**Tethered duct cleaning robot**

**Who needs it and why**
- Makers of duct-cleaning sets sell a cabinet with controls, 24 V supply and suction. They need a robot for the end of the hose.
- It drives through air-conditioning ducts, brushes dust off floor, walls and roof, and vacuums it up. Nobody has to crawl in.

**What it must do**
- Clean ducts 250 to 650 mm high and 350 to 500 mm wide.
- Press on the roof with 20 N while brushing, without losing its footing.
- Drag its hose and tether: up to 85 N on a level floor.
- Climb a 30° slope with the hose slack.
- Cover a 15 m run in about a minute (0.25 m/s).
- Stay where it is when power is cut.
- Show the operator the surface being cleaned and the way back.

**Limits**
- Ready to enter a duct: 850 x 350 x 200 mm at most, bristles not counted.
- Mass: 11 kg, so one person can lift it into a hatch.
- Power: 24 V, 220 W in steady work, short peaks up to 15 A. No mains aboard.
- If it sticks, it is pulled out backwards with 200 N.

**Surroundings**
- Dry dust, fibres and grit on sheet-metal ducts with seams. Motors and electronics must stay clean inside.

**Must fit**
- Suction hose of 50 mm bore.
- Tether with a 12-pin circular plug, shell size 24: supply, serial control, two video pairs and earth.

**Volume, cost and making**
- 200 a year.
- A middle-priced product: cost matters, but a breakdown inside a duct costs the user more.
- The maker is a sheet-metal and machining shop. There is no budget for moulds or press tools, and assembly is by hand.

**Design reasoning**

**What the duct asks of the machine**

The 250 mm duct sets the folded height and the 650 mm duct sets the reach. The 20 N on the roof matters most: it pushes the head down, and the head is far ahead of the wheels. The other loads are 85 N of hose drag, 200 N of recovery pull, and the slope. At 11 kg, the slope takes 108 N x sin 30° = 54 N.

**Reaching the roof without a tall machine**

A fixed brush big enough for 650 mm jams at 250 mm. A scissor lift stays low, but has many pivots in the dust. One arm has a single pivot, so I choose the arm.

The pivot is 137 mm above the floor and the brush axis 530 mm ahead of it. The brushes are about 400 mm across. With the arm level, their axis is at 147 mm, so the bristles sweep the floor. At 50° the axis is at 137 + 530 sin 50° + 10 cos 50° = 549 mm and the free tips reach about 750 mm.

**Keeping the tail down**

With the arm level, the brush axis is 320 mm ahead of the front axle, so 20 N tips with 6.4 N m. I estimate that the weight holds 7.3 N m. For this the front gearboxes sit close behind the front wall: with the axle 15 mm further back it would be 5.9 against 6.7 N m, and the tail would lift. The rear wall provides much of the hold: it is a 10 mm steel bar of 1.06 kg, 305 mm behind the front axle, worth 3.2 N m. In 1.5 mm sheet it would leave about 4.6 N m and the tail would lift. An 8 mm bar would leave no foam round the deck's 8 mm shims. Arm and head are aluminium and nylon to keep the tail down as well.

**Lifting the arm**

About 2.1 kg of head and brushes and 0.4 kg of arm make 12 N m at level. Brushing adds 20 N x 0.53 m = 10.6 N m. A gearmotor at the pivot would need all 22.6 N m and a brake. A push rod with a self-locking screw works on a 54.5 mm lever there and needs 415 N. At 50° the lever shrinks to 32 mm, but the load falls to about 14 N m, so it needs 440 N. A 750 N rod covers both ends. Its stroke is 40 mm, or 8 s at 5 mm/s.

The rod's 36 mm case needs room below the arm. A trough 50 mm wide, open at the nose, is let into the deck for it. The rod hangs on two 8 mm pins with spacers. The arm turns on flanged bushes round a 10 mm pin.

**Four driven wheels**

Tracks grip well, but fibres wind into them. With the arm level, the front axle carries about 81 N of the 108 N. At a friction of 0.8, front drive alone pulls 65 N, less than the hose; four driven wheels pull 86 N. So each 95 mm wheel has its own worm gearmotor, and the robot steers by skidding. The worm is also meant to hold the wheel when power is cut.

At 1 N m, each wheel pushes 1 / 0.0475 = 21 N, or 84 N together. The current limit allows twice that. The motors point at each other along each side wall, and the 275 mm wheelbase leaves 79 mm between their terminals.

The wheel load doesn't go into the gearbox alone. A steel stub axle grips the motor shaft, runs in a 6802 bearing behind a lip seal, and ends in the wheel's 12 mm hexagon. At the rear corners, two rollers stand 11 mm outside the wheel caps and keep body and hose off the duct's walls.

**Turning two brushes from one motor**

The brush motor is about 125 mm long with its terminals. Laid across the head, it would push the brushes that far apart. Laid along the arm, it drives a cross shaft through mitre gears, and the hubs start 80 mm apart.

At a friction of 0.3, brushing takes 20 N x 0.3 x 0.2 m = 1.2 N m; the motor is rated at 1.55 N m and turns at 420 rpm without load. At that torque the teeth push with 1.55 / 0.0095 = 163 N round the gear and 42 N outward, about 170 N together. That is too far out for the gearbox's own bearing. A 6803 bearing in the housing's bulkhead takes it, on a spacer that also sets the gear mesh. The gear is 24.3 mm across and passes the bearing's 26 mm seat, so motor, bearing and gear come out as one.

The 10 mm shaft runs in two 6000 bearings under sealed caps. The shims under the caps set backlash and 0.1 mm of end float.

**Two ways in for the dust**

Loosened dust falls to the floor or hangs in the air. A 60 x 24 mm mouth in the belly lies between two strip brushes, the leading one with gaps for coarse dirt. A screened hood on the rear deck takes floating dust. Together they open about 1,800 mm², slightly more than the 46 mm spigot bore's 1,660 mm². The air has its own welded passage, so none of it crosses the electronics.

**Making 200 a year without tooling**

- Tub, deck, trough and air passage are DC01 steel sheet, 0.9 to 1.9 mm, laser cut, folded, welded and powder coated. This asks for straight bends and seams a torch can reach.
- Deck and pivot brackets are the 1.9 mm sheet; 2.7 mm would weigh 0.4 kg more. With the arm level, the push rod pulls the pivot forward with some 410 N, 30 mm above the deck. That is 12 N m on feet 104 mm long, or some 120 N at their ends. At 50° the rod stands at 57° and lifts the brackets with 440 N x sin 57° less 45 N of weight and brushing, or some 320 N. The trough's walls hold the rod's other end and stand right under the brackets, so the welds there take both loads.
- The arm is 1.5 mm 5052 aluminium. Its cheeks go 23 mm below the pivot, as deep as the press brake's punch clears.
- Head housing and axle housings are milled from 6061; the head's bearing bores run straight through.
- Nose and gear cover are printed in PA12, because their slanted face, bosses and wire tube would otherwise need a mould.
- Hubs, pins, caps and rollers are turned from bar.

Motors, push rod, bearings, seals, wheels, cameras, lamps and bristle tufts are bought.

**Wires that cross moving joints**

The tether ends at a flanged socket in the rear wall. One board on the tub's floor drives everything. The arm's 7 mm cable leaves a sealed M16 socket behind the pivot, lies slack to its first clip and passes a grommet to the motor. Seven thin wires go on through a tube past the gears to camera and lamps. The push rod's lead makes one open loop to a socket in the trough. Foam under the deck and round the trough's mouth keeps dust out of the tub.

**Putting it together and getting back in**

Tub, deck and arm are welded and coated first. Wheel drives and board go into the open tub. Head and nose are built on the bench. The deck is plugged in, lowered, pushed forward onto the mouth's foam and screwed down. Then come arm, wheels and brushes. One cross screw frees a brush, one axial screw under its cap a wheel, and four screws the head with its motor, once the arm's cable is unplugged and unclipped and its grommet is out.

**Check against the brief**

The model below has no remedy for brushing nose down on a slope; its release waits for the buyer's answer on slopes.

- Ducts 250 to 650 mm high: reach met, with tips at about 750 mm. At 250 mm the bristles have 74 mm between hub and roof; the drag there is to be tested. Floor and walls may add only 5 N to the roof's 20 N before the brush drive reaches its 1.5 N m; beyond that it needs softer tufts.
- Ducts 350 to 500 mm wide: fit and side reach met; 310 mm over the rollers, and the outermost tufts reach 270 mm each side.
- Entry size: met at 759 x 310 x 176 mm.
- Mass 11 kg: on the limit. The parts add up to 10.9 kg and the leads to about 0.1 kg. That leaves nothing in hand, and the powder coat can put it just over, so it has to be weighed. Before release some 0.1 kg must come out, best from the solid brush hubs, which also eases the tail. A tub of 1.9 mm, a deck of 2.7 mm and a rear bar of 12.7 mm would add 1.1 kg.
- 20 N on the roof: met on a level floor by estimate, 7.3 against 6.4 N m. The tail lifts at 23 N with the arm level. Missed facing down a 30° slope with the arm level: there 20 N would lift the tail. Sloping ducts must be brushed from the lower end, nose up, where the slope helps to hold the tail; can the buyer always get in there?
- 85 N hose drag: missed by at least 1 N at rated torque. With the arm level the rear wheels grip less, so the front motors must give about 1.2 N m each. The current limit allows it, but their heat over a whole run must be worked out, or stronger motors fitted. It needs a friction of 0.79, to be tested.
- 30° slope: torque is enough, 84 N against 54 N; it needs a friction of 0.58, to be tested. If the tyres slip here or under the hose's drag, they need a softer rubber.
- Speed: 0.3 m/s unloaded; under full drag to be tested. 0.25 m/s takes 50 rpm; a motor that falls below it must be replaced by a faster one.
- Power: met; driving and brushing take 7.7 A, or 185 W. It is 9.2 A (221 W) while the push rod moves, with peaks of 13.8 A. No mains comes aboard.
- Holding without power: met for the arm, whose self-locking 750 N screw carries about 440 N. Not shown for the wheels: on the slope each worm must hold 54 N x 0.0475 m / 4 = 0.64 N m, as far as the tyres grip. The motor's maker must confirm that it locks, or brakes are needed.
- 200 N recovery: met; the M6 tow eye is rated for 75 kg and threads into the steel bar.
- View: a 165° camera on the head and one at the rear. The bristles reach about 120 mm ahead of the head's lens, so whether the surface shows well enough between them is to be tested; if not, that camera must move.
- Hose and tether: met; the spigot is 50 mm outside, and the size 24 socket uses 11 of its 12 pins.
- Dust inside: seals and foam are to be tested.
- Cost: not costed; this must be done for 200 a year before release.

One more weak spot: the free bristles leave a strip about 55 mm wide in the middle. Pressure splays them inward, but a second, offset pass may be needed. In a 350 mm duct it can shift by only 40 mm, so there the operator must advance in short steps and steer the nose 6° to each side: with the brushes 320 mm ahead of the front axle, 320 mm x sin 6° = 33 mm each way, more than half the strip. The time this takes is to be tested.

design.py (build123d, millimetres) builds the pieces and their assembly, and ends with product, the parts list, where each made piece names the folder of its shop programs. Its other words: bodies: what moves as one, the first standing still; joins: how the copies of a body hold; joints: a tree, each at 0 in the pose drawn; flexible: thin and springy; loops: pins that close a linkage; couples: gears, screws, belts and cables; rolls: how it runs on the floor; cables: drawn only; order: each copy with the way it comes from, and how far; show: about six seconds of the product at work; along: threaded on before the wire is fixed; yearly: how many are made in a year; spec: the ratings, loads, sizes and flows of such a product; drives: what moves each axis; tools: tool points with their payload. Part 1 of 3:

FILE: design.py
"""Tethered duct cleaning robot: four driven wheels, a lifting arm and two rotary brushes.

It drives toward -y. Its control and suction cabinet is a machine of its own: the leads end at the
tether socket, the air passage at the hose spigot.
"""
import math

from build123d import *


# ---- sheet and screws
THIN, LIGHT, HEAVY, PLATE = 0.91, 1.52, 1.52, 1.9  # 20, 16, 16 and 14 gauge; HEAVY is the tub's, PLATE the deck's
BEND_R = 2
THIN_R, LIGHT_R, HEAVY_R, PLATE_R = (BEND_R + t for t in (THIN, LIGHT, HEAVY, PLATE))  # outside of a bend
SEAM = 0.2  # gap at a welded corner
LOOSE = 0.8  # play against a bent or welded face
BOND = 0.02  # play of a bearing that is set in retaining compound
EDGE = 0.5  # lead-in chamfer
EDGE_BREAK = 0.3  # on the edges of rear wall, deck and arm that a hand meets; left out of the two sheet pieces' shapes
PITCH = {3: 0.5, 4: 0.7, 5: 0.8, 6: 1, 10: 1}
CLEAR = {3: 3.4, 4: 4.5, 5: 5.5, 6: 6.4, 10: 10.3}
CLINCH_HOLE, SMALL_CLINCH_HOLE, STANDOFF_HOLE, STUD_HOLE = 5.4, 4.2, 4.2, 4

# ---- tub
BODY_W, BODY_L, BELLY, RIM = 200, 335, 23.5, 104
LIP, RELIEF = 20, 2  # the flange that carries the deck, and the slot beside a bend
REAR_T = 10
TUB_END, FLOOR = BODY_L - REAR_T, BELLY + HEAVY
DECK_SEAL, LIMITER = 1.5, (4, 8, 1)  # foam, and the shim rings that the deck is screwed down on: bore, outside, height
UNDER_DECK = RIM + LIMITER[2]
DECK_TOP = UNDER_DECK + PLATE
SCREW_IN, REAR_SCREW_Y = 12, BODY_L - REAR_T / 2
SIDE_SCREWS = [(s * (BODY_W / 2 - SCREW_IN), y) for s in (1, -1) for y in (80, 260)]
FRONT_SCREWS, REAR_SCREWS = ([(s * 70, y) for s in (1, -1)] for y in (SCREW_IN, REAR_SCREW_Y))
DECK_SCREWS = SIDE_SCREWS + FRONT_SCREWS + REAR_SCREWS
NOSE_LAMP_Z = 50
REAR_LAMP, SOCKET, TOW_EYE = (60, 84), (-50, 77), (52, 46)  # x and z on the rear wall
SOCKET_D, SOCKET_HOLE, SOCKET_FLANGE, SOCKET_PITCH, SOCKET_CUPS = 23.6, 24, (34, 3), 26, 17  # flanged socket of shell size 24
SOCKET_SCREWS = [(SOCKET[0] + x * SOCKET_PITCH / 2, SOCKET[1] + z * SOCKET_PITCH / 2) for x in (1, -1) for z in (1, -1)]

# ---- wheels and their drives
WHEEL_D, WHEEL_W, WHEEL_IN, RIM_D = 95, 31, 109, 74
AXLE_Z, FRONT_AXLE, WHEELBASE = WHEEL_D / 2, 25, 275
AXLE_D, AXLE_FLAT, AXLE_OUT, AXLE_FLAT_L = 8, 7, 15, 12  # the motor's own shaft
WORM_L, WORM_W, WORM_H, WORM_END = 58, 40, 33, 18  # 58 x 40 worm gearbox
WORM_CAN_D, WORM_CAN_L, WORM_TAG, WORM_DEEP = 31.5, 52, 6, 6
WORM_MID = WORM_END - WORM_L / 2
WORM_HOLES = [(WORM_MID + x, y) for x in (-24, 24) for y in (-15, 15)]
WALL_BORE = 20
AXLE_BEARING, AXLE_SEAL = (15, 24, 5), (15, 22, 5)  # 6802 and its lip seal: bore, outside, width
HOUSING_FLANGE, HOUSING_CORNER, HOUSING_BOSS, HOUSING_H = 5, 5, 30, 20
HEX_AF, HEX_L = 12, 8  # standard 12 mm wheel hex
HUB_OFF, HUB_L, HUB_THREAD, HUB_SCREW_Z = 0.5, 33.5, 9, 4
COLLAR_D, COLLAR_L, SHOULDER_D, SHOULDER_Z, HUB_LEAD = 18, 8, 17, 8.5, 1.2
JOURNAL_D, HEX_BLANK = AXLE_BEARING[0] - BOND, HEX_AF + 2
HUB_BORE_L = AXLE_OUT - HEAVY - HUB_OFF  # the shaft's end sets the hub's place
HOUSING_SEAT = HOUSING_H - EDGE - AXLE_SEAL[2]  # the bearing floats in it
WHEEL_SEAT = BODY_W / 2 + HUB_OFF + HUB_L - WHEEL_IN
WHEEL_WEB, CAP_D, CAP_SKIRT = 3, 24, 18

# ---- air passage
DUCT_W, DUCT_TOP, DUCT_FRONT = 68, 60, 150
BOX_FRONT, BOX_TOP = 286, 99
MOUTH_Y, MOUTH = 168, (60, 24)
SHOE, SHOE_T = (230, 80), HEAVY
STRIP_OFFSET, STRIP_LEAN, STRIP_SCREW = 17, 20, (82, 32)
STRIP_SCREWS = [(x * STRIP_SCREW[0], y * STRIP_SCREW[1]) for x in (1, -1) for y in (1, -1)]
STRIP_FOOT, STRIP_TUFTS, STRIP_PITCH = 1.5, 57, 4
STRIP_GATE, STRIP_POST = 5, 6  # tufts that the leading strip leaves out and has, in turn
SPIGOT_Z, SPIGOT_D, SPIGOT_BORE, SPIGOT_L = 62, 50, 46, 38  # for a suction hose of 50 mm bore
SPIGOT_COLLAR, SPIGOT_BEAD = (53, 3), 51.5
HOOD_Y, HOOD, HOOD_WALL = 301, (50, 20, 50), 2
HOOD_FOOT, HOOD_SCREW_X = (70, 24, 3), 30
HOOD_SCREWS = [(s * HOOD_SCREW_X, HOOD_Y) for s in (1, -1)]
HOOD_WAY, HOOD_NECK, NECK_BACK, NECK_PLAY = (42, 9), (49, 16), 1.5, 0.6
HOOD_WINDOW, HOOD_WINDOW_Z = (43, 30), 31
SCREEN, SCREEN_T, SCREEN_SLOT = (46, 47.5), 0.61, 1
SCREEN_BARS = (4, 10, 5)  # slots: number, pitch, width
GASKET, GASKET_T, GASKET_SQUEEZE = (52, 24), 5, 1.5
NECK_L = DECK_TOP - BOX_TOP - GASKET_T + GASKET_SQUEEZE

# ---- deck and channel
CHANNEL_W, CHANNEL_FLOOR, CHANNEL_END = 50, 66, 258
MOUTH_SEAL_W, MOUTH_SEAL_T, MOUTH_SQUEEZE = 5, 4, 1.3  # foam between front wall and channel
ROLLER_AT, EAR_ROOT, EAR_W = (137, 350), (74, 316), 28
ROLLER_D, ROLLER_H, ROLLER_SEAT, ROLLER_EYE = 36, 13, 8, 12
ROLLER_FLAT, ROLLER_CONE, ROLLER_ROUND = 22, 2, 2  # each face falls off toward the rim
CIRCLIP, CIRCLIP_GROOVE = (16.8, 1), 1.1  # DIN 472 for a bore of 16: groove diameter and thickness, groove width
ROLLER_BEARING, ROLLER_PRESS, POST_D, POST_H = (5, 16, 5), 0.08, 8, 9  # 625
BRACKET_FOOT, BRACKET_BASE, BRACKET_R = (104, 34), 44, 13

# ---- sealed panel sockets, fitted from inside the tub
# thread, pitch, length before the panel's back; flange diameter and thickness; length behind it; bore; nut's flats and height
ARM_SOCKET, LEAD_SOCKET = (16, 1, 11.5, 19, 2.5, 12, 13.2, 18, 2), (10, 0.75, 8, 13, 2, 10, 8, 12, 2.5)  # M16 and M8 circular connectors
ARM_PLUG_L, ARM_RING, LEAD_PLUG_L, SOCKET_FLOOR = 40, (5, 15), 33, 1  # from the panel's back
SOCKET_PLAY = 0.2
ARM_SOCKET_Y, LIFT_SOCKET_AT, CAMERA_SOCKET_AT = 273, (241, 95), (-46, 301)  # the push rod's is in the channel's right wall

# ---- arm; along it is -y, from the pivot
PIVOT_Y, PIVOT_Z = 235, 137
LIFT, LIFT_MAX = 39, 50
ARM_L, ARM_W, ARM_TOP, HEAD_RISE = 530, 46.4, 34, 10
ARM_ROOT, ARM_SLIM, ARM_TAIL = 5, 14, 14
FLANGE_T = 2.66  # 12 gauge: the head's screws pull on it beside the weld
ARM_NOTCH = (24, 22, 6)  # in the arm's back, for the cable's bend: width, depth, radius
ARM_DEEP = 23  # as deep a cheek as the gooseneck punch clears
ROD_AT, ROD_RISE = 320, 8
PIVOT_D, PIVOT_PLAY, PIVOT_THREAD = 10, 0.04, 14
BUSH, BUSH_FLANGE = (10, 12, 9), (18, 1)
TUBE_D, TUBE_L = 16, 47.6
TUBE_MOUTH = BUSH_FLANGE[1]  # chamfer that clears the bend under a composite bush's flange
ARM_CABLE, CABLE_X, CABLE_SWAY = 7, -7, 13
CLIPS_AT, CLIP_REACH, CLIP_T = (240, 290), 11, 1.2
CLIP_X = CABLE_X + CLIP_REACH
PARTITION_AT, GROMMET_Z, GROMMET = 342, 19, (20, 15, 25, 2)  # hole, bore, flange and its thickness; the arm's plug passes the hole

# ---- push rod
BASE_Y, BASE_Z = 232, 82
RAM_D, RAM_FROM, RAM_TO, WIPER_L, ROD_D, ROD_L = 36, 20, 268, 5, 20, 170
TANG_W, EYE_W = 18.5, 12
PIN_D, PIN_PLAY, PIN_HEAD, PIN_TAIL, PIN_GROOVE = 8, 0.05, (12, 2), 3, (6, 0.75)  # groove for a DIN 6799 clip
SPACER_D, SPACER_L = 14, 15.2
LIFT_LEAD, LIFT_OUTLET = 3.8, (24, 25)  # the push rod's lead; it leaves the case so far up, and so many degrees off the top, away from its plug's tip
LIFT_LOOP = [((2, 248, 125), (2, 1, 0)), ((21, 247, 110), (1, -3, -9))]  # place and heading of its crown and its flank
BASE_GRIP, ROD_GRIP = CHANNEL_W + 2 * LIGHT + LOOSE, ARM_W + LOOSE

# ---- head; its origin lies on the brush axis
HEAD_W, HEAD_H, HEAD_CORNER, HEAD_FRONT, HEAD_BACK = 70, 52, 2, 18, 82
ARM_END = ARM_L - HEAD_BACK - FLANGE_T
# x, z, width, height, corner radius; a rib stays between the upper two, for the long screw
GEAR_ROOMS, MOTOR_ROOM = [(0, -3.5, 50, 40, 8), (14.5, 11.5, 21, 24, 8), (-14.5, 11.5, 21, 24, 8)], (65, 47, 18)
BULKHEAD, MOTOR_FACE = 23.5, 34
MOTOR_D, MOTOR_GEAR_L, MOTOR_CAN_L, MOTOR_PILOT, MOTOR_PCD = 42, 41.5, 77, 25, 32
MOTOR_SHAFT, MOTOR_OUT, MOTOR_DEEP, MOTOR_COLLAR = 8, 22, 8, (12, 3)
MOTOR_TAGS = MOTOR_GEAR_L + MOTOR_CAN_L + 6
MOTOR_HOLES = [(MOTOR_PCD / 2 * math.cos(math.radians(a)), MOTOR_PCD / 2 * math.sin(math.radians(a))) for a in range(45, 360, 90)]
WIRE_WAY, WIRE_TUBE, WIRE_WAY_D, COVER_T = (-17.5, 17.5), (8, 10), 10.4, 1.5
FLANGE_SCREWS = [(x, z) for x in (30, -30) for z in (21, -21)]
NOSE_SCREWS = [(0, 20.5), (29, -21), (-29, -21)]
NOSE_SEATS, NOSE_SINK = [23, 4, 4], 6.2  # length under each screw's head, and its counterbore
THREAD_DEEP = 9
MODULE, TEETH, GEAR_FACE, GEAR_BACK, GEAR_HUB, GEAR_SCREW = 1.25, 18, 5, 24, 20, 18.5  # mitre gears
GEAR_FRONT = 7.5
# The 6803 behind the motor's gear takes the teeth's side load and centres the motor, whose pilot stands free in the same seat
PINION_BEARING, PINION_LEAD = (17, 26, 5), 0.3  # bore, outside, width, and its seat's lead-in
GEAR_SPACER = (MOTOR_SHAFT + BOND, PINION_BEARING[0] - BOND, MOTOR_FACE - MOTOR_COLLAR[1] - GEAR_BACK)  # bore, outside, length
SHAFT_D, SHAFT_MID, SHAFT_L, SHAFT_FLAT, SHAFT_FLAT_L = 10, 12, 180, 9.2, 8
SHAFT_BEARING, SHAFT_SEAL, BEARING_X = (10, 26, 8), (10, 19, 7), 24.5  # 6000 and its lip seal
# Shims of 0.1 to 1 under the caps: the left one is picked for the gears' backlash, then the right one for the end float
CAP_SHIM, END_FLOAT = (19, 25.9, 0.5), 0.1
LID_D, LID_T, LID_BOSS, LID_H, LID_PILOT, LID_PCD, LID_EYE = 44, 4, 26, 8, 2, 35, 13
PILOT_PLAY = 0.04
LID_RELIEF = 0.5  # in the sides of gear cover and nose, which go in between the bearing caps' rims
LID_HOLES = [(LID_PCD / 2 * math.cos(math.radians(a)), LID_PCD / 2 * math.sin(math.radians(a))) for a in (0, 120, 240)]
NOSE_L, NOSE_LAND, NOSE_SLANT = 37, 3, 39
NOSE_WALL, SCREW_BOSS = 2.5, 9.5
HEAD_LAMPS = [(25, 42), (-25, 42)]  # on the slanted face, from its lower edge
FACE_SCREWS, FACE_WAY, FACE_WAY_D = [(5.5, 11), (-5.5, 11)], 28, 8
INSERT, INSERT_HOLE, INSERT_BOSS = (4, 4), 5.5, (8.5, 7)  # M3 heat-set insert: diameter and length, its hole's depth, its boss
NOSE_PLUG, NOSE_PLUG_X, NOSE_PLUGS_Z = (14, 4, 6), 15, (13.4, 6.4, -0.6)  # camera, left lamp, right lamp

# ---- brushes
BRUSH_X, BRUSH_D, BRUSH_L, BRUSH_EDGE, BRUSH_BORE = 40, 58, 82, 2, 10.1
CROSS_HOLE = (4.2, 8, 12)  # drill, counterbore, and depth past the axis
SKIRT, BRUSH_SCREW_Z, BRUSH_SCREW_SEAT = (46, 4.5), 14, 20
DOME_Z = BRUSH_L - BRUSH_D / 2
TUFT_D, TUFT_PRESS, TUFT_DEEP, TUFTS = 8, 0.12, 12, 6
INNER_ROWS = [(28, -6, 12), (39, 5, 12)]  # place along the hub, lean outward, first angle
OUTER_ROWS = [(DOME_Z, 28, 42), (DOME_Z, 52, 12)]
INNER_TUFT, OUTER_TUFT = (170, 5.5, 144, 40), (196, 8.5, 150, 56)  # length, spread, close-packed length, strands

# ---- cameras, lamps, board
CAMERA, CAMERA_L, CAMERA_GAP = 26, 24, 0.1
HEAD_CAMERA, HEAD_CAMERA_TILT = (33, 24), 15  # up the face and off it
REAR_CAMERA = (360, 139)
REAR_CAMERA_SCREWS, SPARE_EYE = [(x, REAR_SCREW_Y) for x in (5.5, -5.5)], 7  # a second hole in each cheek sets the camera further back
LAMP_H, LAMP_STEM, BODY_LAMP_D, HEAD_LAMP_D = 10, 10, 23, 18
LAMP_NUT = (14, 3)  # flats and height; in the nose the side walls keep it from turning
BOARD, BOARD_CORNER, BOARD_T, BOARD_Y, STANDOFF_H = (96, 118), 3, 1.6, 87, 8
BOARD_HOLES = [(s * x, y) for s in (1, -1) for x, y in [(32, -54), (32, 0), (43, 54)]]
BOARD_Z = BELLY + STANDOFF_H
PLUG_X = 42
# lead: family, ways, side, place along the board
PLUGS = {"left front": ("XH", 2, 1, 43), "left rear": ("XH", 2, 1, 31), "brush": ("VH", 2, 1, 16), "head": ("XH", 4, 1, -20), "rear lamp": ("XH", 2, 1, -44),
         "right front": ("XH", 2, -1, 43), "right rear": ("XH", 2, -1, 33), "supply": ("XT30", 2, -1, 20), "lift": ("XH", 2, -1, 7),
         "signals": ("XH", 7, -1, -14), "rear camera": ("XH", 3, -1, -31), "nose lamp": ("XH", 2, -1, -44)}
PLUG_PITCH, PLUG_H, POWER_PINS = {"XH": 2.5, "VH": 3.96, "XT30": 5}, {"XH": 11, "VH": 11, "XT30": 19}, {"VH": 1.7, "XT30": 1.8}

UP = (Align.CENTER, Align.CENTER, Align.MIN)
DOWN = (Align.CENTER, Align.CENTER, Align.MAX)


def sind(a):
    return math.sin(math.radians(a))


def cosd(a):
    return math.cos(math.radians(a))


def seat(at, z_dir, x_dir=None):
    """A place whose z points along z_dir."""
    return Plane(at, x_dir=x_dir, z_dir=z_dir).location


def outline(*corners):
    """A face through corners (x, y) or (x, y, radius)."""
    if sum(a[0] * b[1] - b[0] * a[1] for a, b in zip(corners, corners[1:] + corners[:1])) < 0:
        corners = corners[::-1]
    with BuildSketch() as face:
        Polygon(*[c[:2] for c in corners], align=None)
        for x, y, radius in (c for c in corners if len(c) > 2):
            fillet(face.vertices().sort_by_distance((x, y, 0))[0], radius)
    return face.sketch


def turned(*corners):
    """Adds the body that an outline of (radius, z) sweeps about z."""
    revolve(Plane.XZ * outline(*corners), Axis.Z)


def fold(edge, start, end, t):
    """Adds a right-angle bend. edge lies on the sheet's outer face, x pointing off the sheet, z the way it folds;
    the bend runs from start to end along y. Gives the like plane for the flange beyond it."""
    section = Plane(edge.origin, edge.y_dir, edge.x_dir) * outline((start, 0), (end, 0), (end, t), (start, t))
    revolve(section, Axis(edge.origin + edge.z_dir * (t + BEND_R), -edge.y_dir), 90)
    return Plane(edge.origin + (edge.x_dir + edge.z_dir) * (t + BEND_R), edge.z_dir, -edge.x_dir)


def flange(plane, t, *corners):
    """Adds a flat of sheet on a plane."""
    extrude(plane * outline(*corners), t, dir=plane.z_dir)


def rect(x0, x1, y0, y1):
    return (x0, y0), (x1, y0), (x1, y1), (x0, y1)


def rod_pin_at(lift):
    return (Pos(0, PIVOT_Y, PIVOT_Z) * Rot(-lift, 0, 0) * Pos(0, -ROD_AT, ROD_RISE)).position


def ram_length(lift):
    return (rod_pin_at(lift) - Vector(0, BASE_Y, BASE_Z)).length


def ram_angle(lift):
    return math.degrees(math.asin((rod_pin_at(lift).Z - BASE_Z) / ram_length(lift)))


def tuft_places(rows):
    """Where each tuft leaves the hub, z pointing along it."""
    return [Rot(0, 0, first + 360 / TUFTS * k) * Pos(0, 0, z) * Rot(0, 90 - lean, 0) * Pos(0, 0, BRUSH_D / 2)
            for z, lean, first in rows for k in range(TUFTS)]


# each axle: z points out through the side wall, x away from the motor
AXLES = [seat((s * BODY_W / 2, y, AXLE_Z), (s, 0, 0), (0, way, 0)) for y, way in ((FRONT_AXLE, -1), (FRONT_AXLE + WHEELBASE, 1)) for s in (1, -1)]
# each panel socket: z points out of the tub, from the panel's back
ARM_PORT = Pos(0, ARM_SOCKET_Y, UNDER_DECK)
LEAD_PORTS = [seat((-CHANNEL_W / 2 - LIGHT, *LIFT_SOCKET_AT), (1, 0, 0), (0, 0, 1)), Pos(*CAMERA_SOCKET_AT, UNDER_DECK)]
FRONT_FACE, REAR_FACE = Plane((0, 0, 0), (-1, 0, 0), (0, 1, 0)), Plane((0, BODY_L, 0), (1, 0, 0), (0, -1, 0))
ARM = Pos(0, PIVOT_Y, PIVOT_Z) * Rot(-LIFT, 0, 0)
HEAD = ARM * Pos(0, -ARM_L, HEAD_RISE)
GROMMET_SEAT = seat((CABLE_X, -PARTITION_AT, GROMMET_Z), (0, 1, 0))  # on the arm
NOSE = HEAD * Pos(0, -HEAD_FRONT - COVER_T, 0)
NOSE_FACE = seat((0, -NOSE_LAND, -HEAD_H / 2), (0, -cosd(NOSE_SLANT), -sind(NOSE_SLANT)), (1, 0, 0))
RAM = Pos(0, BASE_Y, BASE_Z) * Rot(90 - ram_angle(LIFT), 0, 0)
HEAD_SIDES = [seat((s * HEAD_W / 2, 0, 0), (s, 0, 0), (0, 1, 0)) for s in (1, -1)]


def on_rear(x, z):
    return seat((x, BODY_L, z), (0, 1, 0), (1, 0, 0))


# ======== chassis

def make_tub():
    half, wall_h = BODY_W / 2, RIM - BELLY - 2 * HEAVY_R
    tab = wall_h + BEND_R - SEAM  # each wall reaches up under the front wall's lip
    side = [(0, HEAVY), (wall_h, HEAVY), (tab, HEAVY_R), (tab, LIP), (wall_h, LIP), (wall_h, TUB_END), (0, TUB_END)]
    with BuildPart() as tub:
        flange(Plane.XY.offset(BELLY), HEAVY, *rect(HEAVY_R - half, half - HEAVY_R, HEAVY, TUB_END))
        for s in (1, -1):
            wall = fold(Plane((s * (half - HEAVY_R), 0, BELLY), (s, 0, 0), (0, 0, 1)), s * HEAVY, s * TUB_END, HEAVY)
            flange(wall, HEAVY, *[(z, s * y) for z, y in side])
            lip = fold(wall.shift_origin(wall.origin + wall.x_dir * wall_h), s * (LIP + RELIEF), s * TUB_END, HEAVY)
            flange(lip, HEAVY, *rect(0, LIP - HEAVY_R, s * (LIP + RELIEF), s * TUB_END))
        with BuildSketch(Plane.XY.offset(BELLY)):
            with Locations((0, MOUTH_Y)):
                RectangleRounded(*MOUTH, 5)
                with Locations(*STRIP_SCREWS):
                    Circle(CLINCH_HOLE / 2)
            with Locations(*[(x, BOARD_Y + y) for x, y in BOARD_HOLES]):
                Circle(STANDOFF_HOLE / 2)
        extrude(amount=HEAVY, mode=Mode.SUBTRACT)
        with Locations(*[(x, y, RIM) for x, y in SIDE_SCREWS]):
            Hole(CLINCH_HOLE / 2, HEAVY)
        with Locations(*AXLES):
            Hole(WALL_BORE / 2, HEAVY)
            with Locations(*WORM_HOLES):
                Hole(CLEAR[4] / 2, HEAVY)
    return tub.part


def mirrored(*corners):
    """The corners of one side, and those of the other on the way back."""
    return *corners, *[(-x, *rest) for x, *rest in corners[::-1]]


def make_front_wall():
    half, top, mouth = BODY_W / 2, RIM - HEAVY_R, CHANNEL_W / 2
    lip_from = mouth + MOUTH_SEAL_W
    with BuildPart() as wall:
        flange(FRONT_FACE, HEAVY, *mirrored((half, BELLY, HEAVY_R), (half, top), (lip_from - RELIEF, top), (lip_from - RELIEF, RIM), (mouth, RIM), (mouth, CHANNEL_FLOOR, BEND_R)))
        for s in (1, -1):
            lip = fold(Plane((0, 0, top), (0, 0, 1), FRONT_FACE.z_dir), s * lip_from, s * half, HEAVY)
            flange(lip, HEAVY, *rect(0, LIP - HEAVY_R, s * lip_from, s * half))
        with Locations(*[(x, y, RIM) for x, y in FRONT_SCREWS]):
            Hole(CLINCH_HOLE / 2, HEAVY)
        with Locations(seat((0, 0, NOSE_LAMP_Z), (0, -1, 0))):
            Hole(CLEAR[10] / 2, HEAVY)
    return wall.part


def make_rear_wall():
    """Flat bar: it takes the threads of tow eye, socket, lamp and deck, and its weight holds the tail down"""
    with BuildPart() as wall:
        flange(REAR_FACE, REAR_T, *mirrored((BODY_W / 2, BELLY, HEAVY_R), (BODY_W / 2, RIM)))
        chamfer(wall.faces().sort_by(Axis.Y)[-1].edges(), EDGE_BREAK)
        for at, d in (((0, SPIGOT_Z), SPIGOT_D + SEAM), (SOCKET, SOCKET_HOLE), (TOW_EYE, 6), (REAR_LAMP, 10)):  # the last two M6 and M10 x 1
            with Locations(on_rear(*at)):
                Hole(d / 2, REAR_T)
        with Locations(*[on_rear(*at) for at in SOCKET_SCREWS]):
            Hole(1.5, THREAD_DEEP - 2)  # M3
        with Locations(*[(x, y, RIM) for x, y in REAR_SCREWS + REAR_CAMERA_SCREWS]):
            Hole(2, THREAD_DEEP)  # M4
    return wall.part


def make_deck_gasket():
    """Lies on the tub's rim; its ends meet the mouth gasket"""
    outer, inner, end = BODY_W / 2 - HEAVY, BODY_W / 2 - LIP, CHANNEL_W / 2 + MOUTH_SEAL_W
    with BuildPart() as gasket:
        flange(Plane.XY, DECK_SEAL, *mirrored((outer, BODY_L, 2), (outer, HEAVY, 2), (end, HEAVY), (end, LIP), (inner, LIP, 3), (inner, TUB_END, 3)))
        with Locations(*DECK_SCREWS, *REAR_CAMERA_SCREWS):
            Hole(LIMITER[1] / 2)
    return gasket.part


def make_mouth_gasket():
    """Lies behind the front wall, round the mouth; the channel's end presses into it"""
    inner = CHANNEL_W / 2
    outer = inner + MOUTH_SEAL_W
    with BuildPart() as gasket:
        flange(Plane.XY, MOUTH_SEAL_T, *mirrored((outer, CHANNEL_FLOOR - MOUTH_SEAL_W, MOUTH_SEAL_W), (outer, UNDER_DECK), (inner, UNDER_DECK), (inner, CHANNEL_FLOOR, BEND_R)))
    return gasket.part


def make_air_duct():
    """Roofs the floor from the lower intake to the suction box"""
    half, leg, front, back = DUCT_W / 2 - THIN_R, DUCT_TOP - FLOOR - THIN_R, DUCT_FRONT + THIN_R, BOX_FRONT + HEAVY_R
    with BuildPart() as duct:
        flange(Plane.XY.offset(DUCT_TOP - THIN), THIN, *rect(-half, half, front, back))
        for s in (1, -1):
            side = fold(Plane((s * half, 0, DUCT_TOP), (s, 0, 0), (0, 0, -1)), -s * front, -s * back, THIN)
            flange(side, THIN, *rect(0, leg, -s * (DUCT_FRONT + THIN + SEAM), -s * back))
        end = fold(Plane((0, front, DUCT_TOP), (0, -1, 0), (0, 0, -1)), -half, half, THIN)
        flange(end, THIN, *rect(0, leg, -DUCT_W / 2, DUCT_W / 2))
    return duct.part


def make_suction_box():
    """Joins both intakes to the spigot"""
    half, top, depth = DUCT_W / 2 - HEAVY_R, BOX_TOP - HEAVY_R, TUB_END - BOX_FRONT - HEAVY_R
    with BuildPart() as box:
        flange(Plane.XZ.offset(-BOX_FRONT - HEAVY), HEAVY, *rect(-half, half, DUCT_TOP, top))
        for s in (1, -1):
            side = fold(Plane((s * half, BOX_FRONT, 0), (s, 0, 0), (0, 1, 0)), -s * DUCT_TOP, -s * top, HEAVY)
            high = BOX_TOP - HEAVY - SEAM
            flange(side, HEAVY, *[(y, -s * z) for y, z in rect(0, depth, FLOOR, high)])
        roof = fold(Plane((0, BOX_FRONT, top), (0, 0, 1), (0, 1, 0)), -half, half, HEAVY)
        flange(roof, HEAVY, *rect(0, depth, -DUCT_W / 2, DUCT_W / 2))
        with BuildSketch(Plane.XY.offset(BOX_TOP)):
            with Locations((0, HOOD_Y + NECK_BACK)):
                RectangleRounded(*HOOD_WAY, 2)
        extrude(amount=-HEAVY, mode=Mode.SUBTRACT)
    return box.part


def spigot_outside():
    """Radius and z from the hose end back to the collar: a lead-in and two beads that the cuff grips."""
    r, bead = SPIGOT_D / 2, SPIGOT_BEAD / 2
    beads = [p for z in (SPIGOT_L - 4, SPIGOT_L - 16) for p in [(r, z), (bead, z - 3), (bead, z - 4), (r, z - 6)]]
    return [(r - 1, SPIGOT_L), (r, SPIGOT_L - 2), *beads, (r, SPIGOT_COLLAR[1]), (SPIGOT_COLLAR[0] / 2, SPIGOT_COLLAR[1])]


def make_hose_spigot():
    with BuildPart() as spigot:
        turned((SPIGOT_BORE / 2, -HEAVY), (SPIGOT_BORE / 2, SPIGOT_L), *spigot_outside(), (SPIGOT_COLLAR[0] / 2, 0),
               (SPIGOT_D / 2, 0), (SPIGOT_D / 2, EDGE - HEAVY), (SPIGOT_D / 2 - EDGE, -HEAVY))
    return spigot.part


def make_intake_plate():
    with BuildPart() as plate:
        with BuildSketch():
            RectangleRounded(*SHOE, 4)
            RectangleRounded(*MOUTH, 5, mode=Mode.SUBTRACT)
            with Locations(*STRIP_SCREWS):
                Circle(CLEAR[4] / 2, mode=Mode.SUBTRACT)
        extrude(amount=SHOE_T)
    return plate.part


def make_deck():
    reach = Vector(ROLLER_AT) - Vector(EAR_ROOT)
    with BuildPart() as deck:
        with BuildSketch() as plan:
            Rectangle(BODY_W, BODY_L, align=(Align.CENTER, Align.MIN))
            for s in (1, -1):  # outriggers
                tip = Vector(s * ROLLER_AT[0], ROLLER_AT[1])
                SlotCenterPoint(tip - Vector(s * reach.X, reach.Y) / 2, tip, EAR_W)
            Rectangle(CHANNEL_W, CHANNEL_END - LIGHT, align=(Align.CENTER, Align.MIN), mode=Mode.SUBTRACT)
            fillet([v for v in plan.vertices() if v.Y < HEAVY], 1.5)
            fillet([v for v in plan.vertices() if BODY_L / 2 < v.Y < CHANNEL_END], 6)
            fillet([v for v in plan.vertices() if v.Y > CHANNEL_END and abs(v.X) <= BODY_W / 2 + SEAM], 8)
            with Locations((0, HOOD_Y + NECK_BACK)):
                RectangleRounded(*[size + NECK_PLAY for size in HOOD_NECK], 2, mode=Mode.SUBTRACT)
        extrude(amount=PLATE)
        for d, places in ((CLEAR[4], DECK_SCREWS + REAR_CAMERA_SCREWS), (CLEAR[5], [(s * ROLLER_AT[0], ROLLER_AT[1]) for s in (1, -1)]),
                          (ARM_SOCKET[0] + SOCKET_PLAY, [(0, ARM_SOCKET_Y)]), (LEAD_SOCKET[0] + SOCKET_PLAY, [CAMERA_SOCKET_AT]), (SMALL_CLINCH_HOLE, HOOD_SCREWS)):
            with Locations(*places):
                Hole(d / 2)
    return deck.part


def make_channel():
    half, under = CHANNEL_W / 2 - BEND_R, CHANNEL_FLOOR - LIGHT
    front, back, wall_h = HEAVY + MOUTH_SEAL_T - MOUTH_SQUEEZE, CHANNEL_END - LIGHT_R, UNDER_DECK - under - LIGHT_R
    with BuildPart() as channel:
        flange(Plane.XY.offset(under), LIGHT, *rect(-half, half, front, back))
        for s in (1, -1):
            wall = fold(Plane((s * half, 0, under), (s, 0, 0), (0, 0, 1)), s * front, s * back, LIGHT)
            flange(wall, LIGHT, *rect(0, wall_h, s * front, s * CHANNEL_END))
        end = fold(Plane((0, back, under), (0, 1, 0), (0, 0, 1)), -half, half, LIGHT)
        flange(end, LIGHT, *rect(0, wall_h, SEAM - CHANNEL_W / 2, CHANNEL_W / 2 - SEAM))
        with Locations(seat((0, BASE_Y, BASE_Z), (1, 0, 0))):
            Hole(PIN_D / 2)
        with Locations(LEAD_PORTS[0]):
            Hole((LEAD_SOCKET[0] + SOCKET_PLAY) / 2, LIGHT)
    return channel.part


def make_pivot_bracket():
    """The cheek's inner face is x = 0, the foot points to +x."""
    half, eye = BRACKET_FOOT[0] / 2, PIVOT_Z - DECK_TOP - PLATE_R
    with BuildPart() as bracket:
        flange(Plane.XY, PLATE, (PLATE_R, -half, 2), (BRACKET_FOOT[1], -half, 5), (BRACKET_FOOT[1], half, 5), (PLATE_R, half, 2))
        cheek = fold(Plane((PLATE_R, 0, 0), (-1, 0, 0), (0, 0, 1)), -BRACKET_BASE / 2, BRACKET_BASE / 2, PLATE)
        with BuildSketch(cheek):
            with BuildLine():
                crown = CenterArc((eye, 0), BRACKET_R, -75, 150)
                Polyline(crown @ 1, (0, BRACKET_BASE / 2), (0, -BRACKET_BASE / 2), crown @ 0)
            make_face()
            with Locations((eye, 0)):
                Circle(CLEAR[6] / 2, mode=Mode.SUBTRACT)
        extrude(amount=PLATE)
    return bracket.part


def make_upper_intake():
    w, d, h = HOOD
    with BuildPart() as hood:
        with BuildSketch():
            RectangleRounded(*HOOD_FOOT[:2], 4)
        extrude(amount=HOOD_FOOT[2])
        with BuildSketch():
            RectangleRounded(w, d, 1.5)
        extrude(amount=h)
        chamfer(hood.faces().sort_by(Axis.Z)[-1].edges(), EDGE)
        with BuildSketch(), Locations((0, NECK_BACK)):
            RectangleRounded(*HOOD_NECK, 2)
        extrude(amount=-NECK_L)  # through the deck onto the gasket
        with BuildSketch(Plane.XY.offset(-NECK_L)), Locations((0, NECK_BACK)):
            RectangleRounded(*HOOD_WAY, 2)
        extrude(amount=NECK_L + h - HOOD_WALL, mode=Mode.SUBTRACT)  # air way
        with Locations((0, HOOD_WALL + SCREEN_SLOT / 2 - d / 2, 0)):
            Box(SCREEN[0] + 0.6, SCREEN_SLOT, SCREEN[1] + 0.3, align=UP, mode=Mode.SUBTRACT)  # the screen slides up into it
        with BuildSketch(Plane.XZ):
            with Locations((0, HOOD_WINDOW_Z)):
                RectangleRounded(*HOOD_WINDOW, 1.5)
        extrude(amount=d, mode=Mode.SUBTRACT)
        with Locations((HOOD_SCREW_X, 0), (-HOOD_SCREW_X, 0)):
            Hole(CLEAR[3] / 2)
    return hood.part


def make_intake_screen():
    """Three slots lie in the hood's window, whichever way up it goes in."""
    slots, pitch, width = SCREEN_BARS
    with BuildPart() as screen:
        with BuildSketch():
            RectangleRounded(*SCREEN, 1)
            with GridLocations(0, pitch, 1, slots):
                SlotOverall(HOOD_WINDOW[0] - 4, width, mode=Mode.SUBTRACT)
        extrude(amount=SCREEN_T)
    return screen.part


def make_intake_gasket():
    with BuildPart() as gasket:
        with BuildSketch():
            RectangleRounded(*GASKET, 5)
            RectangleRounded(*HOOD_WAY, 2, mode=Mode.SUBTRACT)
        extrude(amount=GASKET_T)
    return gasket.part


def make_roller():
    r, bore, under = ROLLER_D / 2, (ROLLER_BEARING[1] - ROLLER_PRESS) / 2, ROLLER_SEAT - ROLLER_BEARING[2]
    with BuildPart() as roller:
        turned((bore + EDGE, 0), (ROLLER_FLAT / 2, 0), (r, ROLLER_CONE, ROLLER_ROUND), (r, ROLLER_H - ROLLER_CONE, ROLLER_ROUND), (ROLLER_FLAT / 2, ROLLER_H),
               (ROLLER_EYE / 2, ROLLER_H), (ROLLER_EYE / 2, ROLLER_SEAT), (bore, ROLLER_SEAT),
               (bore, under), (CIRCLIP[0] / 2, under), (CIRCLIP[0] / 2, under - CIRCLIP_GROOVE), (bore, under - CIRCLIP_GROOVE), (bore, EDGE))
    return roller.part


def sleeve(bore, outside, length, lead=0.3):
    with BuildPart() as tube:
        Cylinder(outside / 2, length, align=UP)
        Hole(bore / 2)
        chamfer(tube.edges().filter_by(GeomType.CIRCLE).filter_by(lambda e: e.radius > outside / 2 - lead), lead)
    return tube.part


def make_roller_post():
    return sleeve(ROLLER_BEARING[0] + 0.1, POST_D, POST_H)


def camera_bracket(base, cheek, eyes, holes):
    """A U whose base runs along y; cheek: its outline in y and z above the bend; eyes: for the camera's screws."""
    half = CAMERA / 2 + CAMERA_GAP - BEND_R
    with BuildPart() as bracket:
        flange(Plane.XY, LIGHT, *rect(-half, half, *base))
        for s in (1, -1):
            side = fold(Plane((s * half, 0, 0), (s, 0, 0), (0, 0, 1)), s * base[0], s * base[1], LIGHT)
            flange(side, LIGHT, (0, s * base[0]), (0, s * base[1]), *[(z - LIGHT_R, s * y, *r) for y, z, *r in cheek])
        with Locations(*[seat((0, *eye), (1, 0, 0)) for eye in eyes]):
            Hole(CLEAR[3] / 2)
        for at, d in holes:
            with Locations(at):
                Hole(d / 2, LIGHT)
    return bracket.part


def make_head_camera_bracket():
    y, z = HEAD_CAMERA
    holes = [(at, CLEAR[3]) for at in FACE_SCREWS] + [((0, FACE_WAY), FACE_WAY_D)]
    return camera_bracket((3, y + 9), [(y + 9, z + 7, 6), (y - 8, z + 7, 6), (y - 14, 9, 4), (3, 9, 2)], [HEAD_CAMERA], holes)


def make_rear_camera_bracket():
    y, z = REAR_CAMERA[0], REAR_CAMERA[1] - DECK_TOP
    start = BODY_L - LIP
    cheek = [(BODY_L, 9), (y + 13, z - 11, 4), (y + 13, z + 10, 4), (y - 10, z + 10, 4), (y - 10, z - 6, 4), (start, 10, 2)]
    return camera_bracket((start, BODY_L), cheek, [(y, z), (y + SPARE_EYE, z)], [(at, CLEAR[4]) for at in REAR_CAMERA_SCREWS])


def make_driver_board():
    with BuildPart() as board:
        with BuildSketch():
            RectangleRounded(*BOARD, BOARD_CORNER)
            with Locations(*BOARD_HOLES):
                Circle(1.6, mode=Mode.SUBTRACT)
            for family, ways, side, y in PLUGS.values():
                if family in POWER_PINS:
                    with Locations((side * PLUG_X, y)), GridLocations(0, PLUG_PITCH[family], 1, ways):
                        Circle(POWER_PINS[family] / 2, mode=Mode.SUBTRACT)
        extrude(amount=BOARD_T)
    return board.part


# ======== wheel drive

def make_axle_housing():
    with BuildPart() as housing:
        with BuildSketch():
            with Locations((WORM_MID, 0)):
                RectangleRounded(WORM_L, WORM_W, HOUSING_CORNER)
        extrude(amount=HOUSING_FLANGE)
        Cylinder(HOUSING_BOSS / 2, HOUSING_H, align=UP)
        Hole(AXLE_SEAL[1] / 2)
        Cylinder(AXLE_BEARING[1] / 2, HOUSING_SEAT, align=UP, mode=Mode.SUBTRACT)
        rounds = housing.edges().filter_by(GeomType.CIRCLE).filter_by(lambda e: e.radius > AXLE_D - EDGE).group_by(Axis.Z)
        chamfer(rounds[0] + rounds[-1], EDGE)
        with Locations(*WORM_HOLES):
            Hole(CLEAR[4] / 2)
    return housing.part


def make_hex_hub():
    """Stub axle: it takes the motor's shaft, runs in the housing's bearing and ends in the wheel's hexagon."""
    flats = HUB_L - HEX_L
    with BuildPart() as hub:
        turned((0, 0), (COLLAR_D / 2 - EDGE, 0), (COLLAR_D / 2, EDGE), (COLLAR_D / 2, COLLAR_L), (SHOULDER_D / 2, SHOULDER_Z), (JOURNAL_D / 2, SHOULDER_Z),
               (JOURNAL_D / 2, flats - HUB_LEAD), (HEX_BLANK / 2, flats), (HEX_BLANK / 2, HUB_L - 1), (HEX_AF / 2, HUB_L), (0, HUB_L))
        with BuildSketch(Plane.XY.offset(flats)):
            Circle(COLLAR_D)
            RegularPolygon(HEX_AF / 2, 6, major_radius=False, rotation=30, mode=Mode.SUBTRACT)
        extrude(amount=HEX_L, mode=Mode.SUBTRACT)
        Cylinder(AXLE_D / 2, HUB_BORE_L, align=UP, mode=Mode.SUBTRACT)
        chamfer(hub.edges().group_by(Axis.Z)[0].sort_by(SortBy.RADIUS)[0], EDGE)
        with Locations((0, 0, HUB_L)):
            Hole(2, HUB_THREAD)  # M4, the wheel's screw
        with Locations(seat((0, 0, HUB_SCREW_Z), (1, 0, 0))):
            Cylinder(2, COLLAR_D, align=UP, mode=Mode.SUBTRACT)  # M4, the set screw
    return hub.part


def make_worm_gearbox():
    with BuildPart() as box:
        with BuildSketch():
            with Locations((WORM_MID, 0)):
                RectangleRounded(WORM_L, WORM_W, 3)
        extrude(amount=-WORM_H)
        Cylinder(6.5, 1, align=UP)
        Hole(AXLE_D / 2 + 0.05, WORM_H - 3)
        with Locations(*WORM_HOLES):
            Hole(2, WORM_DEEP)
    return box.part


def make_worm_motor():
    with BuildPart() as motor:
        turned((0, 0), (WORM_CAN_D / 2, 0), (WORM_CAN_D / 2, WORM_CAN_L, 1.5), (6, WORM_CAN_L), (6, WORM_CAN_L + 2.5), (0, WORM_CAN_L + 2.5))
        with Locations((0, 10, WORM_CAN_L), (0, -10, WORM_CAN_L)):
            Box(2.8, 0.5, WORM_TAG, align=UP)
    return motor.part


def flatted_shaft(d, out, inside, flat, flat_l):
    with BuildPart() as shaft:
        turned((0, -inside), (d / 2, -inside), (d / 2, out - EDGE), (d / 2 - EDGE, out), (0, out))
        with Locations((flat, 0, out)):
            Box(d, d, flat_l, align=DOWN, mode=Mode.SUBTRACT)
    return shaft.part


def make_axle():
    return flatted_shaft(AXLE_D, AXLE_OUT, WORM_H - 3.1, AXLE_FLAT, AXLE_FLAT_L)


def make_tyre():
    r, blocks = WHEEL_D / 2, 48
    with BuildPart() as tyre:
        turned((RIM_D / 2, 0), (r, 0, 4), (r, WHEEL_W, 4), (RIM_D / 2, WHEEL_W))
        with BuildSketch(Plane.XZ):
            with Locations((r, WHEEL_W / 2)), GridLocations(0, 6, 1, 4):
                Rectangle(2.4, 1.2)
        revolve(axis=Axis.Z, mode=Mode.SUBTRACT)
        for row, z in enumerate((2.5, 9.5, 15.5, 21.5, 28.5)):  # herringbone blocks, each row half a step on
            with PolarLocations(r, blocks, 180 / blocks * (row % 2)), Locations((0, 0, z)):
                Box(2, 1.3, 6.2 if row % 4 else 7.6, rotation=(25 * (-1) ** row, 0, 0), mode=Mode.SUBTRACT)
    return tyre.part


def make_wheel_rim():
    r, face = RIM_D / 2, WHEEL_SEAT + WHEEL_WEB
    with BuildPart(mode=Mode.PRIVATE) as opening:  # it flares toward the outside
        for z, flare in ((WHEEL_SEAT - 2, 0), (face - 1.5, 0), (WHEEL_W, 2)):
            with BuildSketch(Plane.XY.offset(z)), Locations((23, 0)):
                Ellipse(6 + flare, 8.5 + flare)
        loft(ruled=True)
    with BuildPart() as rim:
        turned((CLEAR[4] / 2, WHEEL_SEAT - HEX_L + EDGE), (11, WHEEL_SEAT - HEX_L + EDGE), (11, WHEEL_SEAT - 2), (r - 3, WHEEL_SEAT - 2), (r - 3, 0), (r, 0),
               (r, WHEEL_W), (r - 3, WHEEL_W, 6), (r - 8, face + 1, 8), (CAP_D / 2 + 5, face + 1, 8), (CAP_D / 2, WHEEL_W), (CAP_SKIRT / 2, WHEEL_W), (CAP_SKIRT / 2, face), (CLEAR[4] / 2, face))
        with BuildSketch():
            RegularPolygon(HEX_AF / 2 + 0.05, 6, major_radius=False, rotation=30)
        extrude(amount=WHEEL_SEAT, mode=Mode.SUBTRACT)
        with PolarLocations(0, 5):
            add(opening.part, mode=Mode.SUBTRACT)
        with PolarLocations(23.5, 5, 36), Locations((0, 0, face)):
            Box(21, 2.4, 2.2, align=UP)  # a rib on each spoke
    return rim.part


def make_wheel_cap():
    with BuildPart() as cap:
        turned((CAP_SKIRT / 2 - 1.5, -2.5), (CAP_SKIRT / 2, -2.5), (CAP_SKIRT / 2, 0), (CAP_D / 2, 0), (CAP_D / 2, 2.5, 2), (5, 4, 12), (0, 4), (0, 1.5), (CAP_SKIRT / 2 - 1.5, 1))
    return cap.part


# ======== arm and push rod

def make_arm():
    half, end, top, (notch_w, notch_deep, notch_r) = ARM_W / 2 - LIGHT_R, ARM_END, ARM_TOP - LIGHT_R, ARM_NOTCH
    side = [(ARM_ROOT, top), (end, top), (end, -ARM_SLIM), (ROD_AT, -ARM_SLIM), (25, -ARM_DEEP, 20), (-ARM_TAIL, -ARM_TAIL, 10), (-ARM_TAIL - 3, 6, 12)]
    with BuildPart() as arm:
        flange(Plane.XY.offset(ARM_TOP - LIGHT), LIGHT, *mirrored((half, -end), (half, -ARM_ROOT), (notch_w / 2, -ARM_ROOT, 2), (notch_w / 2, -ARM_ROOT - notch_deep, notch_r)))
        for s in (1, -1):
            cheek = fold(Plane((s * half, 0, ARM_TOP), (s, 0, 0), (0, 0, -1)), s * ARM_ROOT, s * end, LIGHT)
            flange(cheek, LIGHT, *[(top - z, s * y, *r) for y, z, *r in side])
        for y, z, d in ((0, 0, TUBE_D + 0.3), (-ROD_AT, ROD_RISE, PIN_D)):
            with Locations(seat((0, y, z), (1, 0, 0))):
                Hole(d / 2)
        with Locations(*[(CLIP_X, -y, ARM_TOP) for y in CLIPS_AT]):
            Hole(STUD_HOLE / 2, LIGHT)
    return arm.part


def make_arm_floor():
    """Shuts the arm under and behind the brush motor"""
    half, bend, high = (ARM_W - SEAM) / 2 - LIGHT, LIGHT_R + PARTITION_AT, ARM_TOP + ARM_SLIM - LIGHT - LIGHT_R - SEAM / 2
    with BuildPart() as floor:
        flange(Plane.XY.offset(-ARM_SLIM), LIGHT, *rect(-half, half, -ARM_END, -bend))
        partition = fold(Plane((0, -bend, -ARM_SLIM), (0, 1, 0), (0, 0, 1)), -half, half, LIGHT)
        flange(partition, LIGHT, (0, -half), (high, -half, BEND_R), (high, half, BEND_R), (0, half))
        with Locations(GROMMET_SEAT):
            Hole(GROMMET[0] / 2, LIGHT)
    return floor.part


def make_arm_flange():
    half, top = ARM_W / 2 - LIGHT, ARM_TOP - HEAD_RISE - LIGHT
    with BuildPart() as plate:
        with BuildSketch():
            RectangleRounded(HEAD_W, HEAD_H, HEAD_CORNER)
            RectangleRounded(2 * half, 2 * top, BEND_R, mode=Mode.SUBTRACT)
            with Locations(*FLANGE_SCREWS):
                Circle(CLEAR[4] / 2, mode=Mode.SUBTRACT)
        extrude(amount=FLANGE_T)
    return plate.part


def make_pivot_tube():
    with BuildPart() as tube:
        add(sleeve(BUSH[1], TUBE_D, TUBE_L))
        chamfer(tube.edges().filter_by(GeomType.CIRCLE).group_by(SortBy.RADIUS)[0], TUBE_MOUTH)
    return tube.part


def make_pivot_pin():
    with BuildPart() as pin:
        Cylinder((PIVOT_D - PIVOT_PLAY) / 2, CHANNEL_W, align=UP)
        chamfer(pin.edges().filter_by(GeomType.CIRCLE), EDGE)
        with Locations((0, 0, 0), (0, 0, CHANNEL_W)):
            Hole(3, PIVOT_THREAD)  # M6
    return pin.part


def clevis_pin(grip):
    r, (head_d, head_h), (groove_d, groove_w), end = (PIN_D - PIN_PLAY) / 2, PIN_HEAD, PIN_GROOVE, grip + PIN_TAIL
    with BuildPart() as pin:
        turned((0, -head_h), (head_d / 2 - EDGE, -head_h), (head_d / 2, EDGE - head_h), (head_d / 2, 0), (r, 0), (r, grip), (groove_d / 2, grip),
               (groove_d / 2, grip + groove_w), (r, grip + groove_w), (r, end - EDGE), (r - EDGE, end), (0, end))
    return pin.part


def make_base_pin():
    return clevis_pin(BASE_GRIP)


def make_rod_pin():
    return clevis_pin(ROD_GRIP)


def make_pin_spacer():
    return sleeve(PIN_D + 0.1, SPACER_D, SPACER_L)


def make_push_rod_case():
    r, end = RAM_D / 2, RAM_TO - WIPER_L
    with BuildPart() as case:
        turned((0, RAM_FROM - 6), (r - 7, RAM_FROM - 6), (r, RAM_FROM + 2), (r, RAM_FROM + 14), (r - 0.4, RAM_FROM + 14.5), (r, RAM_FROM + 15), (r, end), (0, end))
        with BuildSketch(Plane.YZ):
            SlotCenterPoint((0, RAM_FROM / 2), (0, 0), 18)
            Circle(PIN_D / 2, mode=Mode.SUBTRACT)
        extrude(amount=TANG_W / 2, both=True)
        with Locations((0, 0, end)):
            Hole(ROD_D / 2 + 0.05, end - ram_length(0) + ROD_L + 0.1)
    return case.part


def make_push_rod_wiper():
    with BuildPart() as wiper:
        turned((ROD_D / 2 + 0.05, -WIPER_L), (RAM_D / 2, -WIPER_L), (RAM_D / 2, 0, 2), (ROD_D / 2 + 0.05, 0))
    return wiper.part

def make_push_rod():
    with BuildPart() as rod:
        turned((0, -ROD_L), (ROD_D / 2, -ROD_L), (ROD_D / 2, 10, 3), (0, 10))
        with Locations((EYE_W, 0, 0), (-EYE_W, 0, 0)):
            Box(EYE_W, ROD_D, 24, mode=Mode.SUBTRACT)
        with Locations(seat((0, 0, 0), (1, 0, 0))):
            Hole(PIN_D / 2)
    return rod.part


# ======== brush head

def make_head_housing():
    front, back = Plane.XZ.offset(HEAD_FRONT), Plane.XZ.offset(-HEAD_BACK)
    with BuildPart() as housing:
        with BuildSketch(back):
            RectangleRounded(HEAD_W, HEAD_H, HEAD_CORNER)
        extrude(amount=HEAD_FRONT + HEAD_BACK)
        with BuildSketch(front):
            for x, z, *room in GEAR_ROOMS:
                with Locations((x, z)):
                    RectangleRounded(*room)
        extrude(amount=-HEAD_FRONT - BULKHEAD, mode=Mode.SUBTRACT)
        with BuildSketch(back):
            RectangleRounded(*MOTOR_ROOM)
        extrude(amount=HEAD_BACK - MOTOR_FACE, mode=Mode.SUBTRACT)
        with Locations(seat((0, MOTOR_FACE, 0), (0, 1, 0))):
            CounterSinkHole(PINION_BEARING[1] / 2, PINION_BEARING[1] / 2 + PINION_LEAD, MOTOR_FACE - BULKHEAD, 90)
        with Locations(Plane.XZ.offset(-MOTOR_FACE)):
            with Locations(*MOTOR_HOLES):
                Hole(CLEAR[4] / 2, MOTOR_FACE - BULKHEAD)
            with Locations(WIRE_WAY):
                Hole(WIRE_WAY_D / 2, MOTOR_FACE - BULKHEAD)
        with Locations(front), Locations(*NOSE_SCREWS):
            Hole(1.5, THREAD_DEEP)  # M3
        with Locations(back), Locations(*FLANGE_SCREWS):
            Hole(2, THREAD_DEEP + 2)  # M4
        with Locations(*HEAD_SIDES):
            CounterSinkHole(SHAFT_BEARING[1] / 2, SHAFT_BEARING[1] / 2 + EDGE, HEAD_W / 2, 90)
            with Locations(*LID_HOLES):
                Hole(1.5, THREAD_DEEP - 2)  # M3
    return housing.part


def make_gear_cover():
    """Keeps the grease from the nose; its tube takes the leads past the gears"""
    with BuildPart() as cover:
        with BuildSketch():
            RectangleRounded(HEAD_W, HEAD_H, HEAD_CORNER)
            with Locations(*NOSE_SCREWS):
                Circle(CLEAR[3] / 2, mode=Mode.SUBTRACT)
        extrude(amount=COVER_T)
        with Locations(WIRE_WAY):
            Cylinder(WIRE_TUBE[1] / 2, HEAD_FRONT + MOTOR_FACE - 1, align=DOWN)
            Hole(WIRE_TUBE[0] / 2)
        with Locations((0, 0, -HEAD_FRONT)), Locations(*HEAD_SIDES):
            Hole(LID_D / 2 + LID_RELIEF, LID_RELIEF)
        chamfer(cover.edges().group_by(Axis.Z)[0].sort_by(SortBy.RADIUS)[-1], 0.3)
    return cover.part


def make_nose():
    """A shell, open at the back, with bosses for inserts and screws."""
    with BuildPart(mode=Mode.PRIVATE) as room:
        with BuildSketch(Plane.XZ):
            RectangleRounded(HEAD_W - 2 * NOSE_WALL, HEAD_H - 2 * NOSE_WALL, 1)
            with Locations(*NOSE_SCREWS):
                RectangleRounded(SCREW_BOSS, SCREW_BOSS, 1, mode=Mode.SUBTRACT)
        extrude(amount=NOSE_L - NOSE_WALL)
        split(bisect_by=Plane(NOSE_FACE).offset(-NOSE_WALL), keep=Keep.BOTTOM)
        with Locations(NOSE_FACE), Locations(*FACE_SCREWS):
            Cylinder(INSERT_BOSS[0] / 2, INSERT_BOSS[1], align=DOWN, mode=Mode.SUBTRACT)
    with BuildPart() as nose:
        with BuildSketch(Plane.XZ):
            RectangleRounded(HEAD_W, HEAD_H, HEAD_CORNER)
        extrude(amount=NOSE_L)
        split(bisect_by=Plane(NOSE_FACE), keep=Keep.BOTTOM)
        add(room.part, mode=Mode.SUBTRACT)
        with Locations((0, HEAD_FRONT + COVER_T, 0)), Locations(*HEAD_SIDES):
            Hole(LID_D / 2 + LID_RELIEF, LID_RELIEF)
        for at, under_head in zip(NOSE_SCREWS, NOSE_SEATS):
            with Locations(Plane.XZ.offset(NOSE_L)), Locations(at):
                CounterBoreHole(CLEAR[3] / 2, NOSE_SINK / 2, NOSE_L - under_head, NOSE_L)
        with Locations(NOSE_FACE):
            with Locations(*HEAD_LAMPS):
                Hole(CLEAR[10] / 2, NOSE_WALL)
            with Locations(*FACE_SCREWS):
                Hole(INSERT[0] / 2, INSERT_HOLE)
            with Locations((0, FACE_WAY)):
                Hole(FACE_WAY_D / 2, NOSE_WALL)
    return nose.part


def make_gear_spacer():
    """From the collar on the motor's shaft to the gear's back: it sets the mesh, takes the teeth's thrust and is the 6803's journal."""
    return sleeve(*GEAR_SPACER)


def make_bearing_cap():
    pilot, bore = (SHAFT_BEARING[1] - PILOT_PLAY) / 2, SHAFT_SEAL[1] / 2
    with BuildPart() as cap:
        turned((bore + EDGE, -LID_PILOT), (pilot - EDGE, -LID_PILOT), (pilot, EDGE - LID_PILOT), (pilot, 0), (LID_D / 2, 0), (LID_D / 2, LID_T - EDGE),
               (LID_D / 2 - EDGE, LID_T), (LID_BOSS / 2, LID_T), (LID_BOSS / 2, LID_H - EDGE), (LID_BOSS / 2 - EDGE, LID_H), (LID_EYE / 2, LID_H),
               (LID_EYE / 2, SHAFT_SEAL[2]), (bore, SHAFT_SEAL[2]), (bore, EDGE - LID_PILOT))
        with Locations(*LID_HOLES):
            Hole(CLEAR[3] / 2)
    return cap.part


def make_brush_shaft():
    """Its middle is z = 0; the gear sits toward +z."""
    r, end = (SHAFT_D - BOND) / 2, SHAFT_L / 2
    with BuildPart() as shaft:
        turned((0, -end), (r - 1, -end), (r, 1 - end), (r, END_FLOAT - BEARING_X), (SHAFT_MID / 2, END_FLOAT - BEARING_X), (SHAFT_MID / 2, GEAR_FRONT), (r, GEAR_FRONT),
               (r, end - 1), (r - 1, end), (0, end))
        with Locations((SHAFT_FLAT, 0, GEAR_SCREW)):
            Box(SHAFT_D, SHAFT_D, SHAFT_FLAT_L, mode=Mode.SUBTRACT)  # flat for the gear's set screw
        with Locations(*[seat((0, 0, s * (BRUSH_X + BRUSH_SCREW_Z)), (1, 0, 0)) for s in (1, -1)]):
            Hole(2)  # M4, the hubs' cross screws
    return shaft.part


def make_brush_hub():
    r, bore = BRUSH_D / 2, BRUSH_BORE / 2
    with BuildPart() as hub:
        Cylinder(r, DOME_Z, align=UP)
        with Locations((0, 0, DOME_Z)):
            Sphere(r, arc_size1=0, align=None)
        chamfer(hub.edges().group_by(Axis.Z)[0], BRUSH_EDGE)
        with Locations((0, 0, BRUSH_L - BRUSH_EDGE)):
            Cylinder(r, BRUSH_EDGE, align=UP, mode=Mode.SUBTRACT)
        Cylinder(SKIRT[0] / 2, SKIRT[1], align=UP, mode=Mode.SUBTRACT)  # the skirt covers the bearing cap
        Hole(bore)
        chamfer(hub.edges().filter_by(GeomType.CIRCLE).filter_by(lambda e: e.radius < bore + EDGE).sort_by(Axis.Z)[0], EDGE)
        with Locations(seat((r, 0, BRUSH_SCREW_Z), (1, 0, 0))):
            CounterBoreHole(CROSS_HOLE[0] / 2, CROSS_HOLE[1] / 2, r - BRUSH_SCREW_SEAT, r + CROSS_HOLE[2])
        with Locations(*tuft_places(INNER_ROWS + OUTER_ROWS)):
            Hole(TUFT_D / 2, TUFT_DEEP)
    return hub.part


def tuft(length, spread, packed, strands):
    """Nylon filament that fans out from its hole: one body as far as it lies close, then single strands"""
    slope, neck, stem, locks = math.tan(math.radians(spread)), 1, (TUFT_D + TUFT_PRESS) / 2, 15
    crown = stem + (packed - neck) * slope
    thick = 0.65 * crown / math.sqrt(strands)
    with BuildPart() as bundle:
        for z, radius, ripple in ((neck, stem - 0.2, 0), (packed, crown, 0.012)):
            with BuildSketch(Plane.XY.offset(z)):
                with BuildLine():
                    Spline(*[Vector(cosd(180 * k / locks), sind(180 * k / locks)) * radius * (1 + ripple * (-1) ** k + ripple) for k in range(2 * locks)], periodic=True)
                make_face()
        loft(ruled=True)
        with Locations((0, 0, neck)):
            Cylinder(stem, TUFT_DEEP + neck, align=DOWN)
        hairs = []
        for k in range(strands):
            out, turn = math.sqrt((k + 0.5) / strands), 137.5 * k
            foot = Vector(cosd(turn), sind(turn), 0) * out
            root = foot * (crown - thick - 0.1) + Vector(0, 0, packed)
            tip = root + (foot * slope + Vector(0, 0, 1)).normalized() * (length - packed - 7 * k % 12)
            ends = [Wire.make_polygon([mid + Vector(cosd(turn + a), sind(turn + a), 0) * r for a in range(45, 360, 90)]) for mid, r in ((root, thick), (tip, 0.8))]
            hairs.append(Solid.make_loft(ends, ruled=True))
        add(hairs)
    return bundle.part


def make_inner_tuft():
    return tuft(*INNER_TUFT)


def make_outer_tuft():
    return tuft(*OUTER_TUFT)
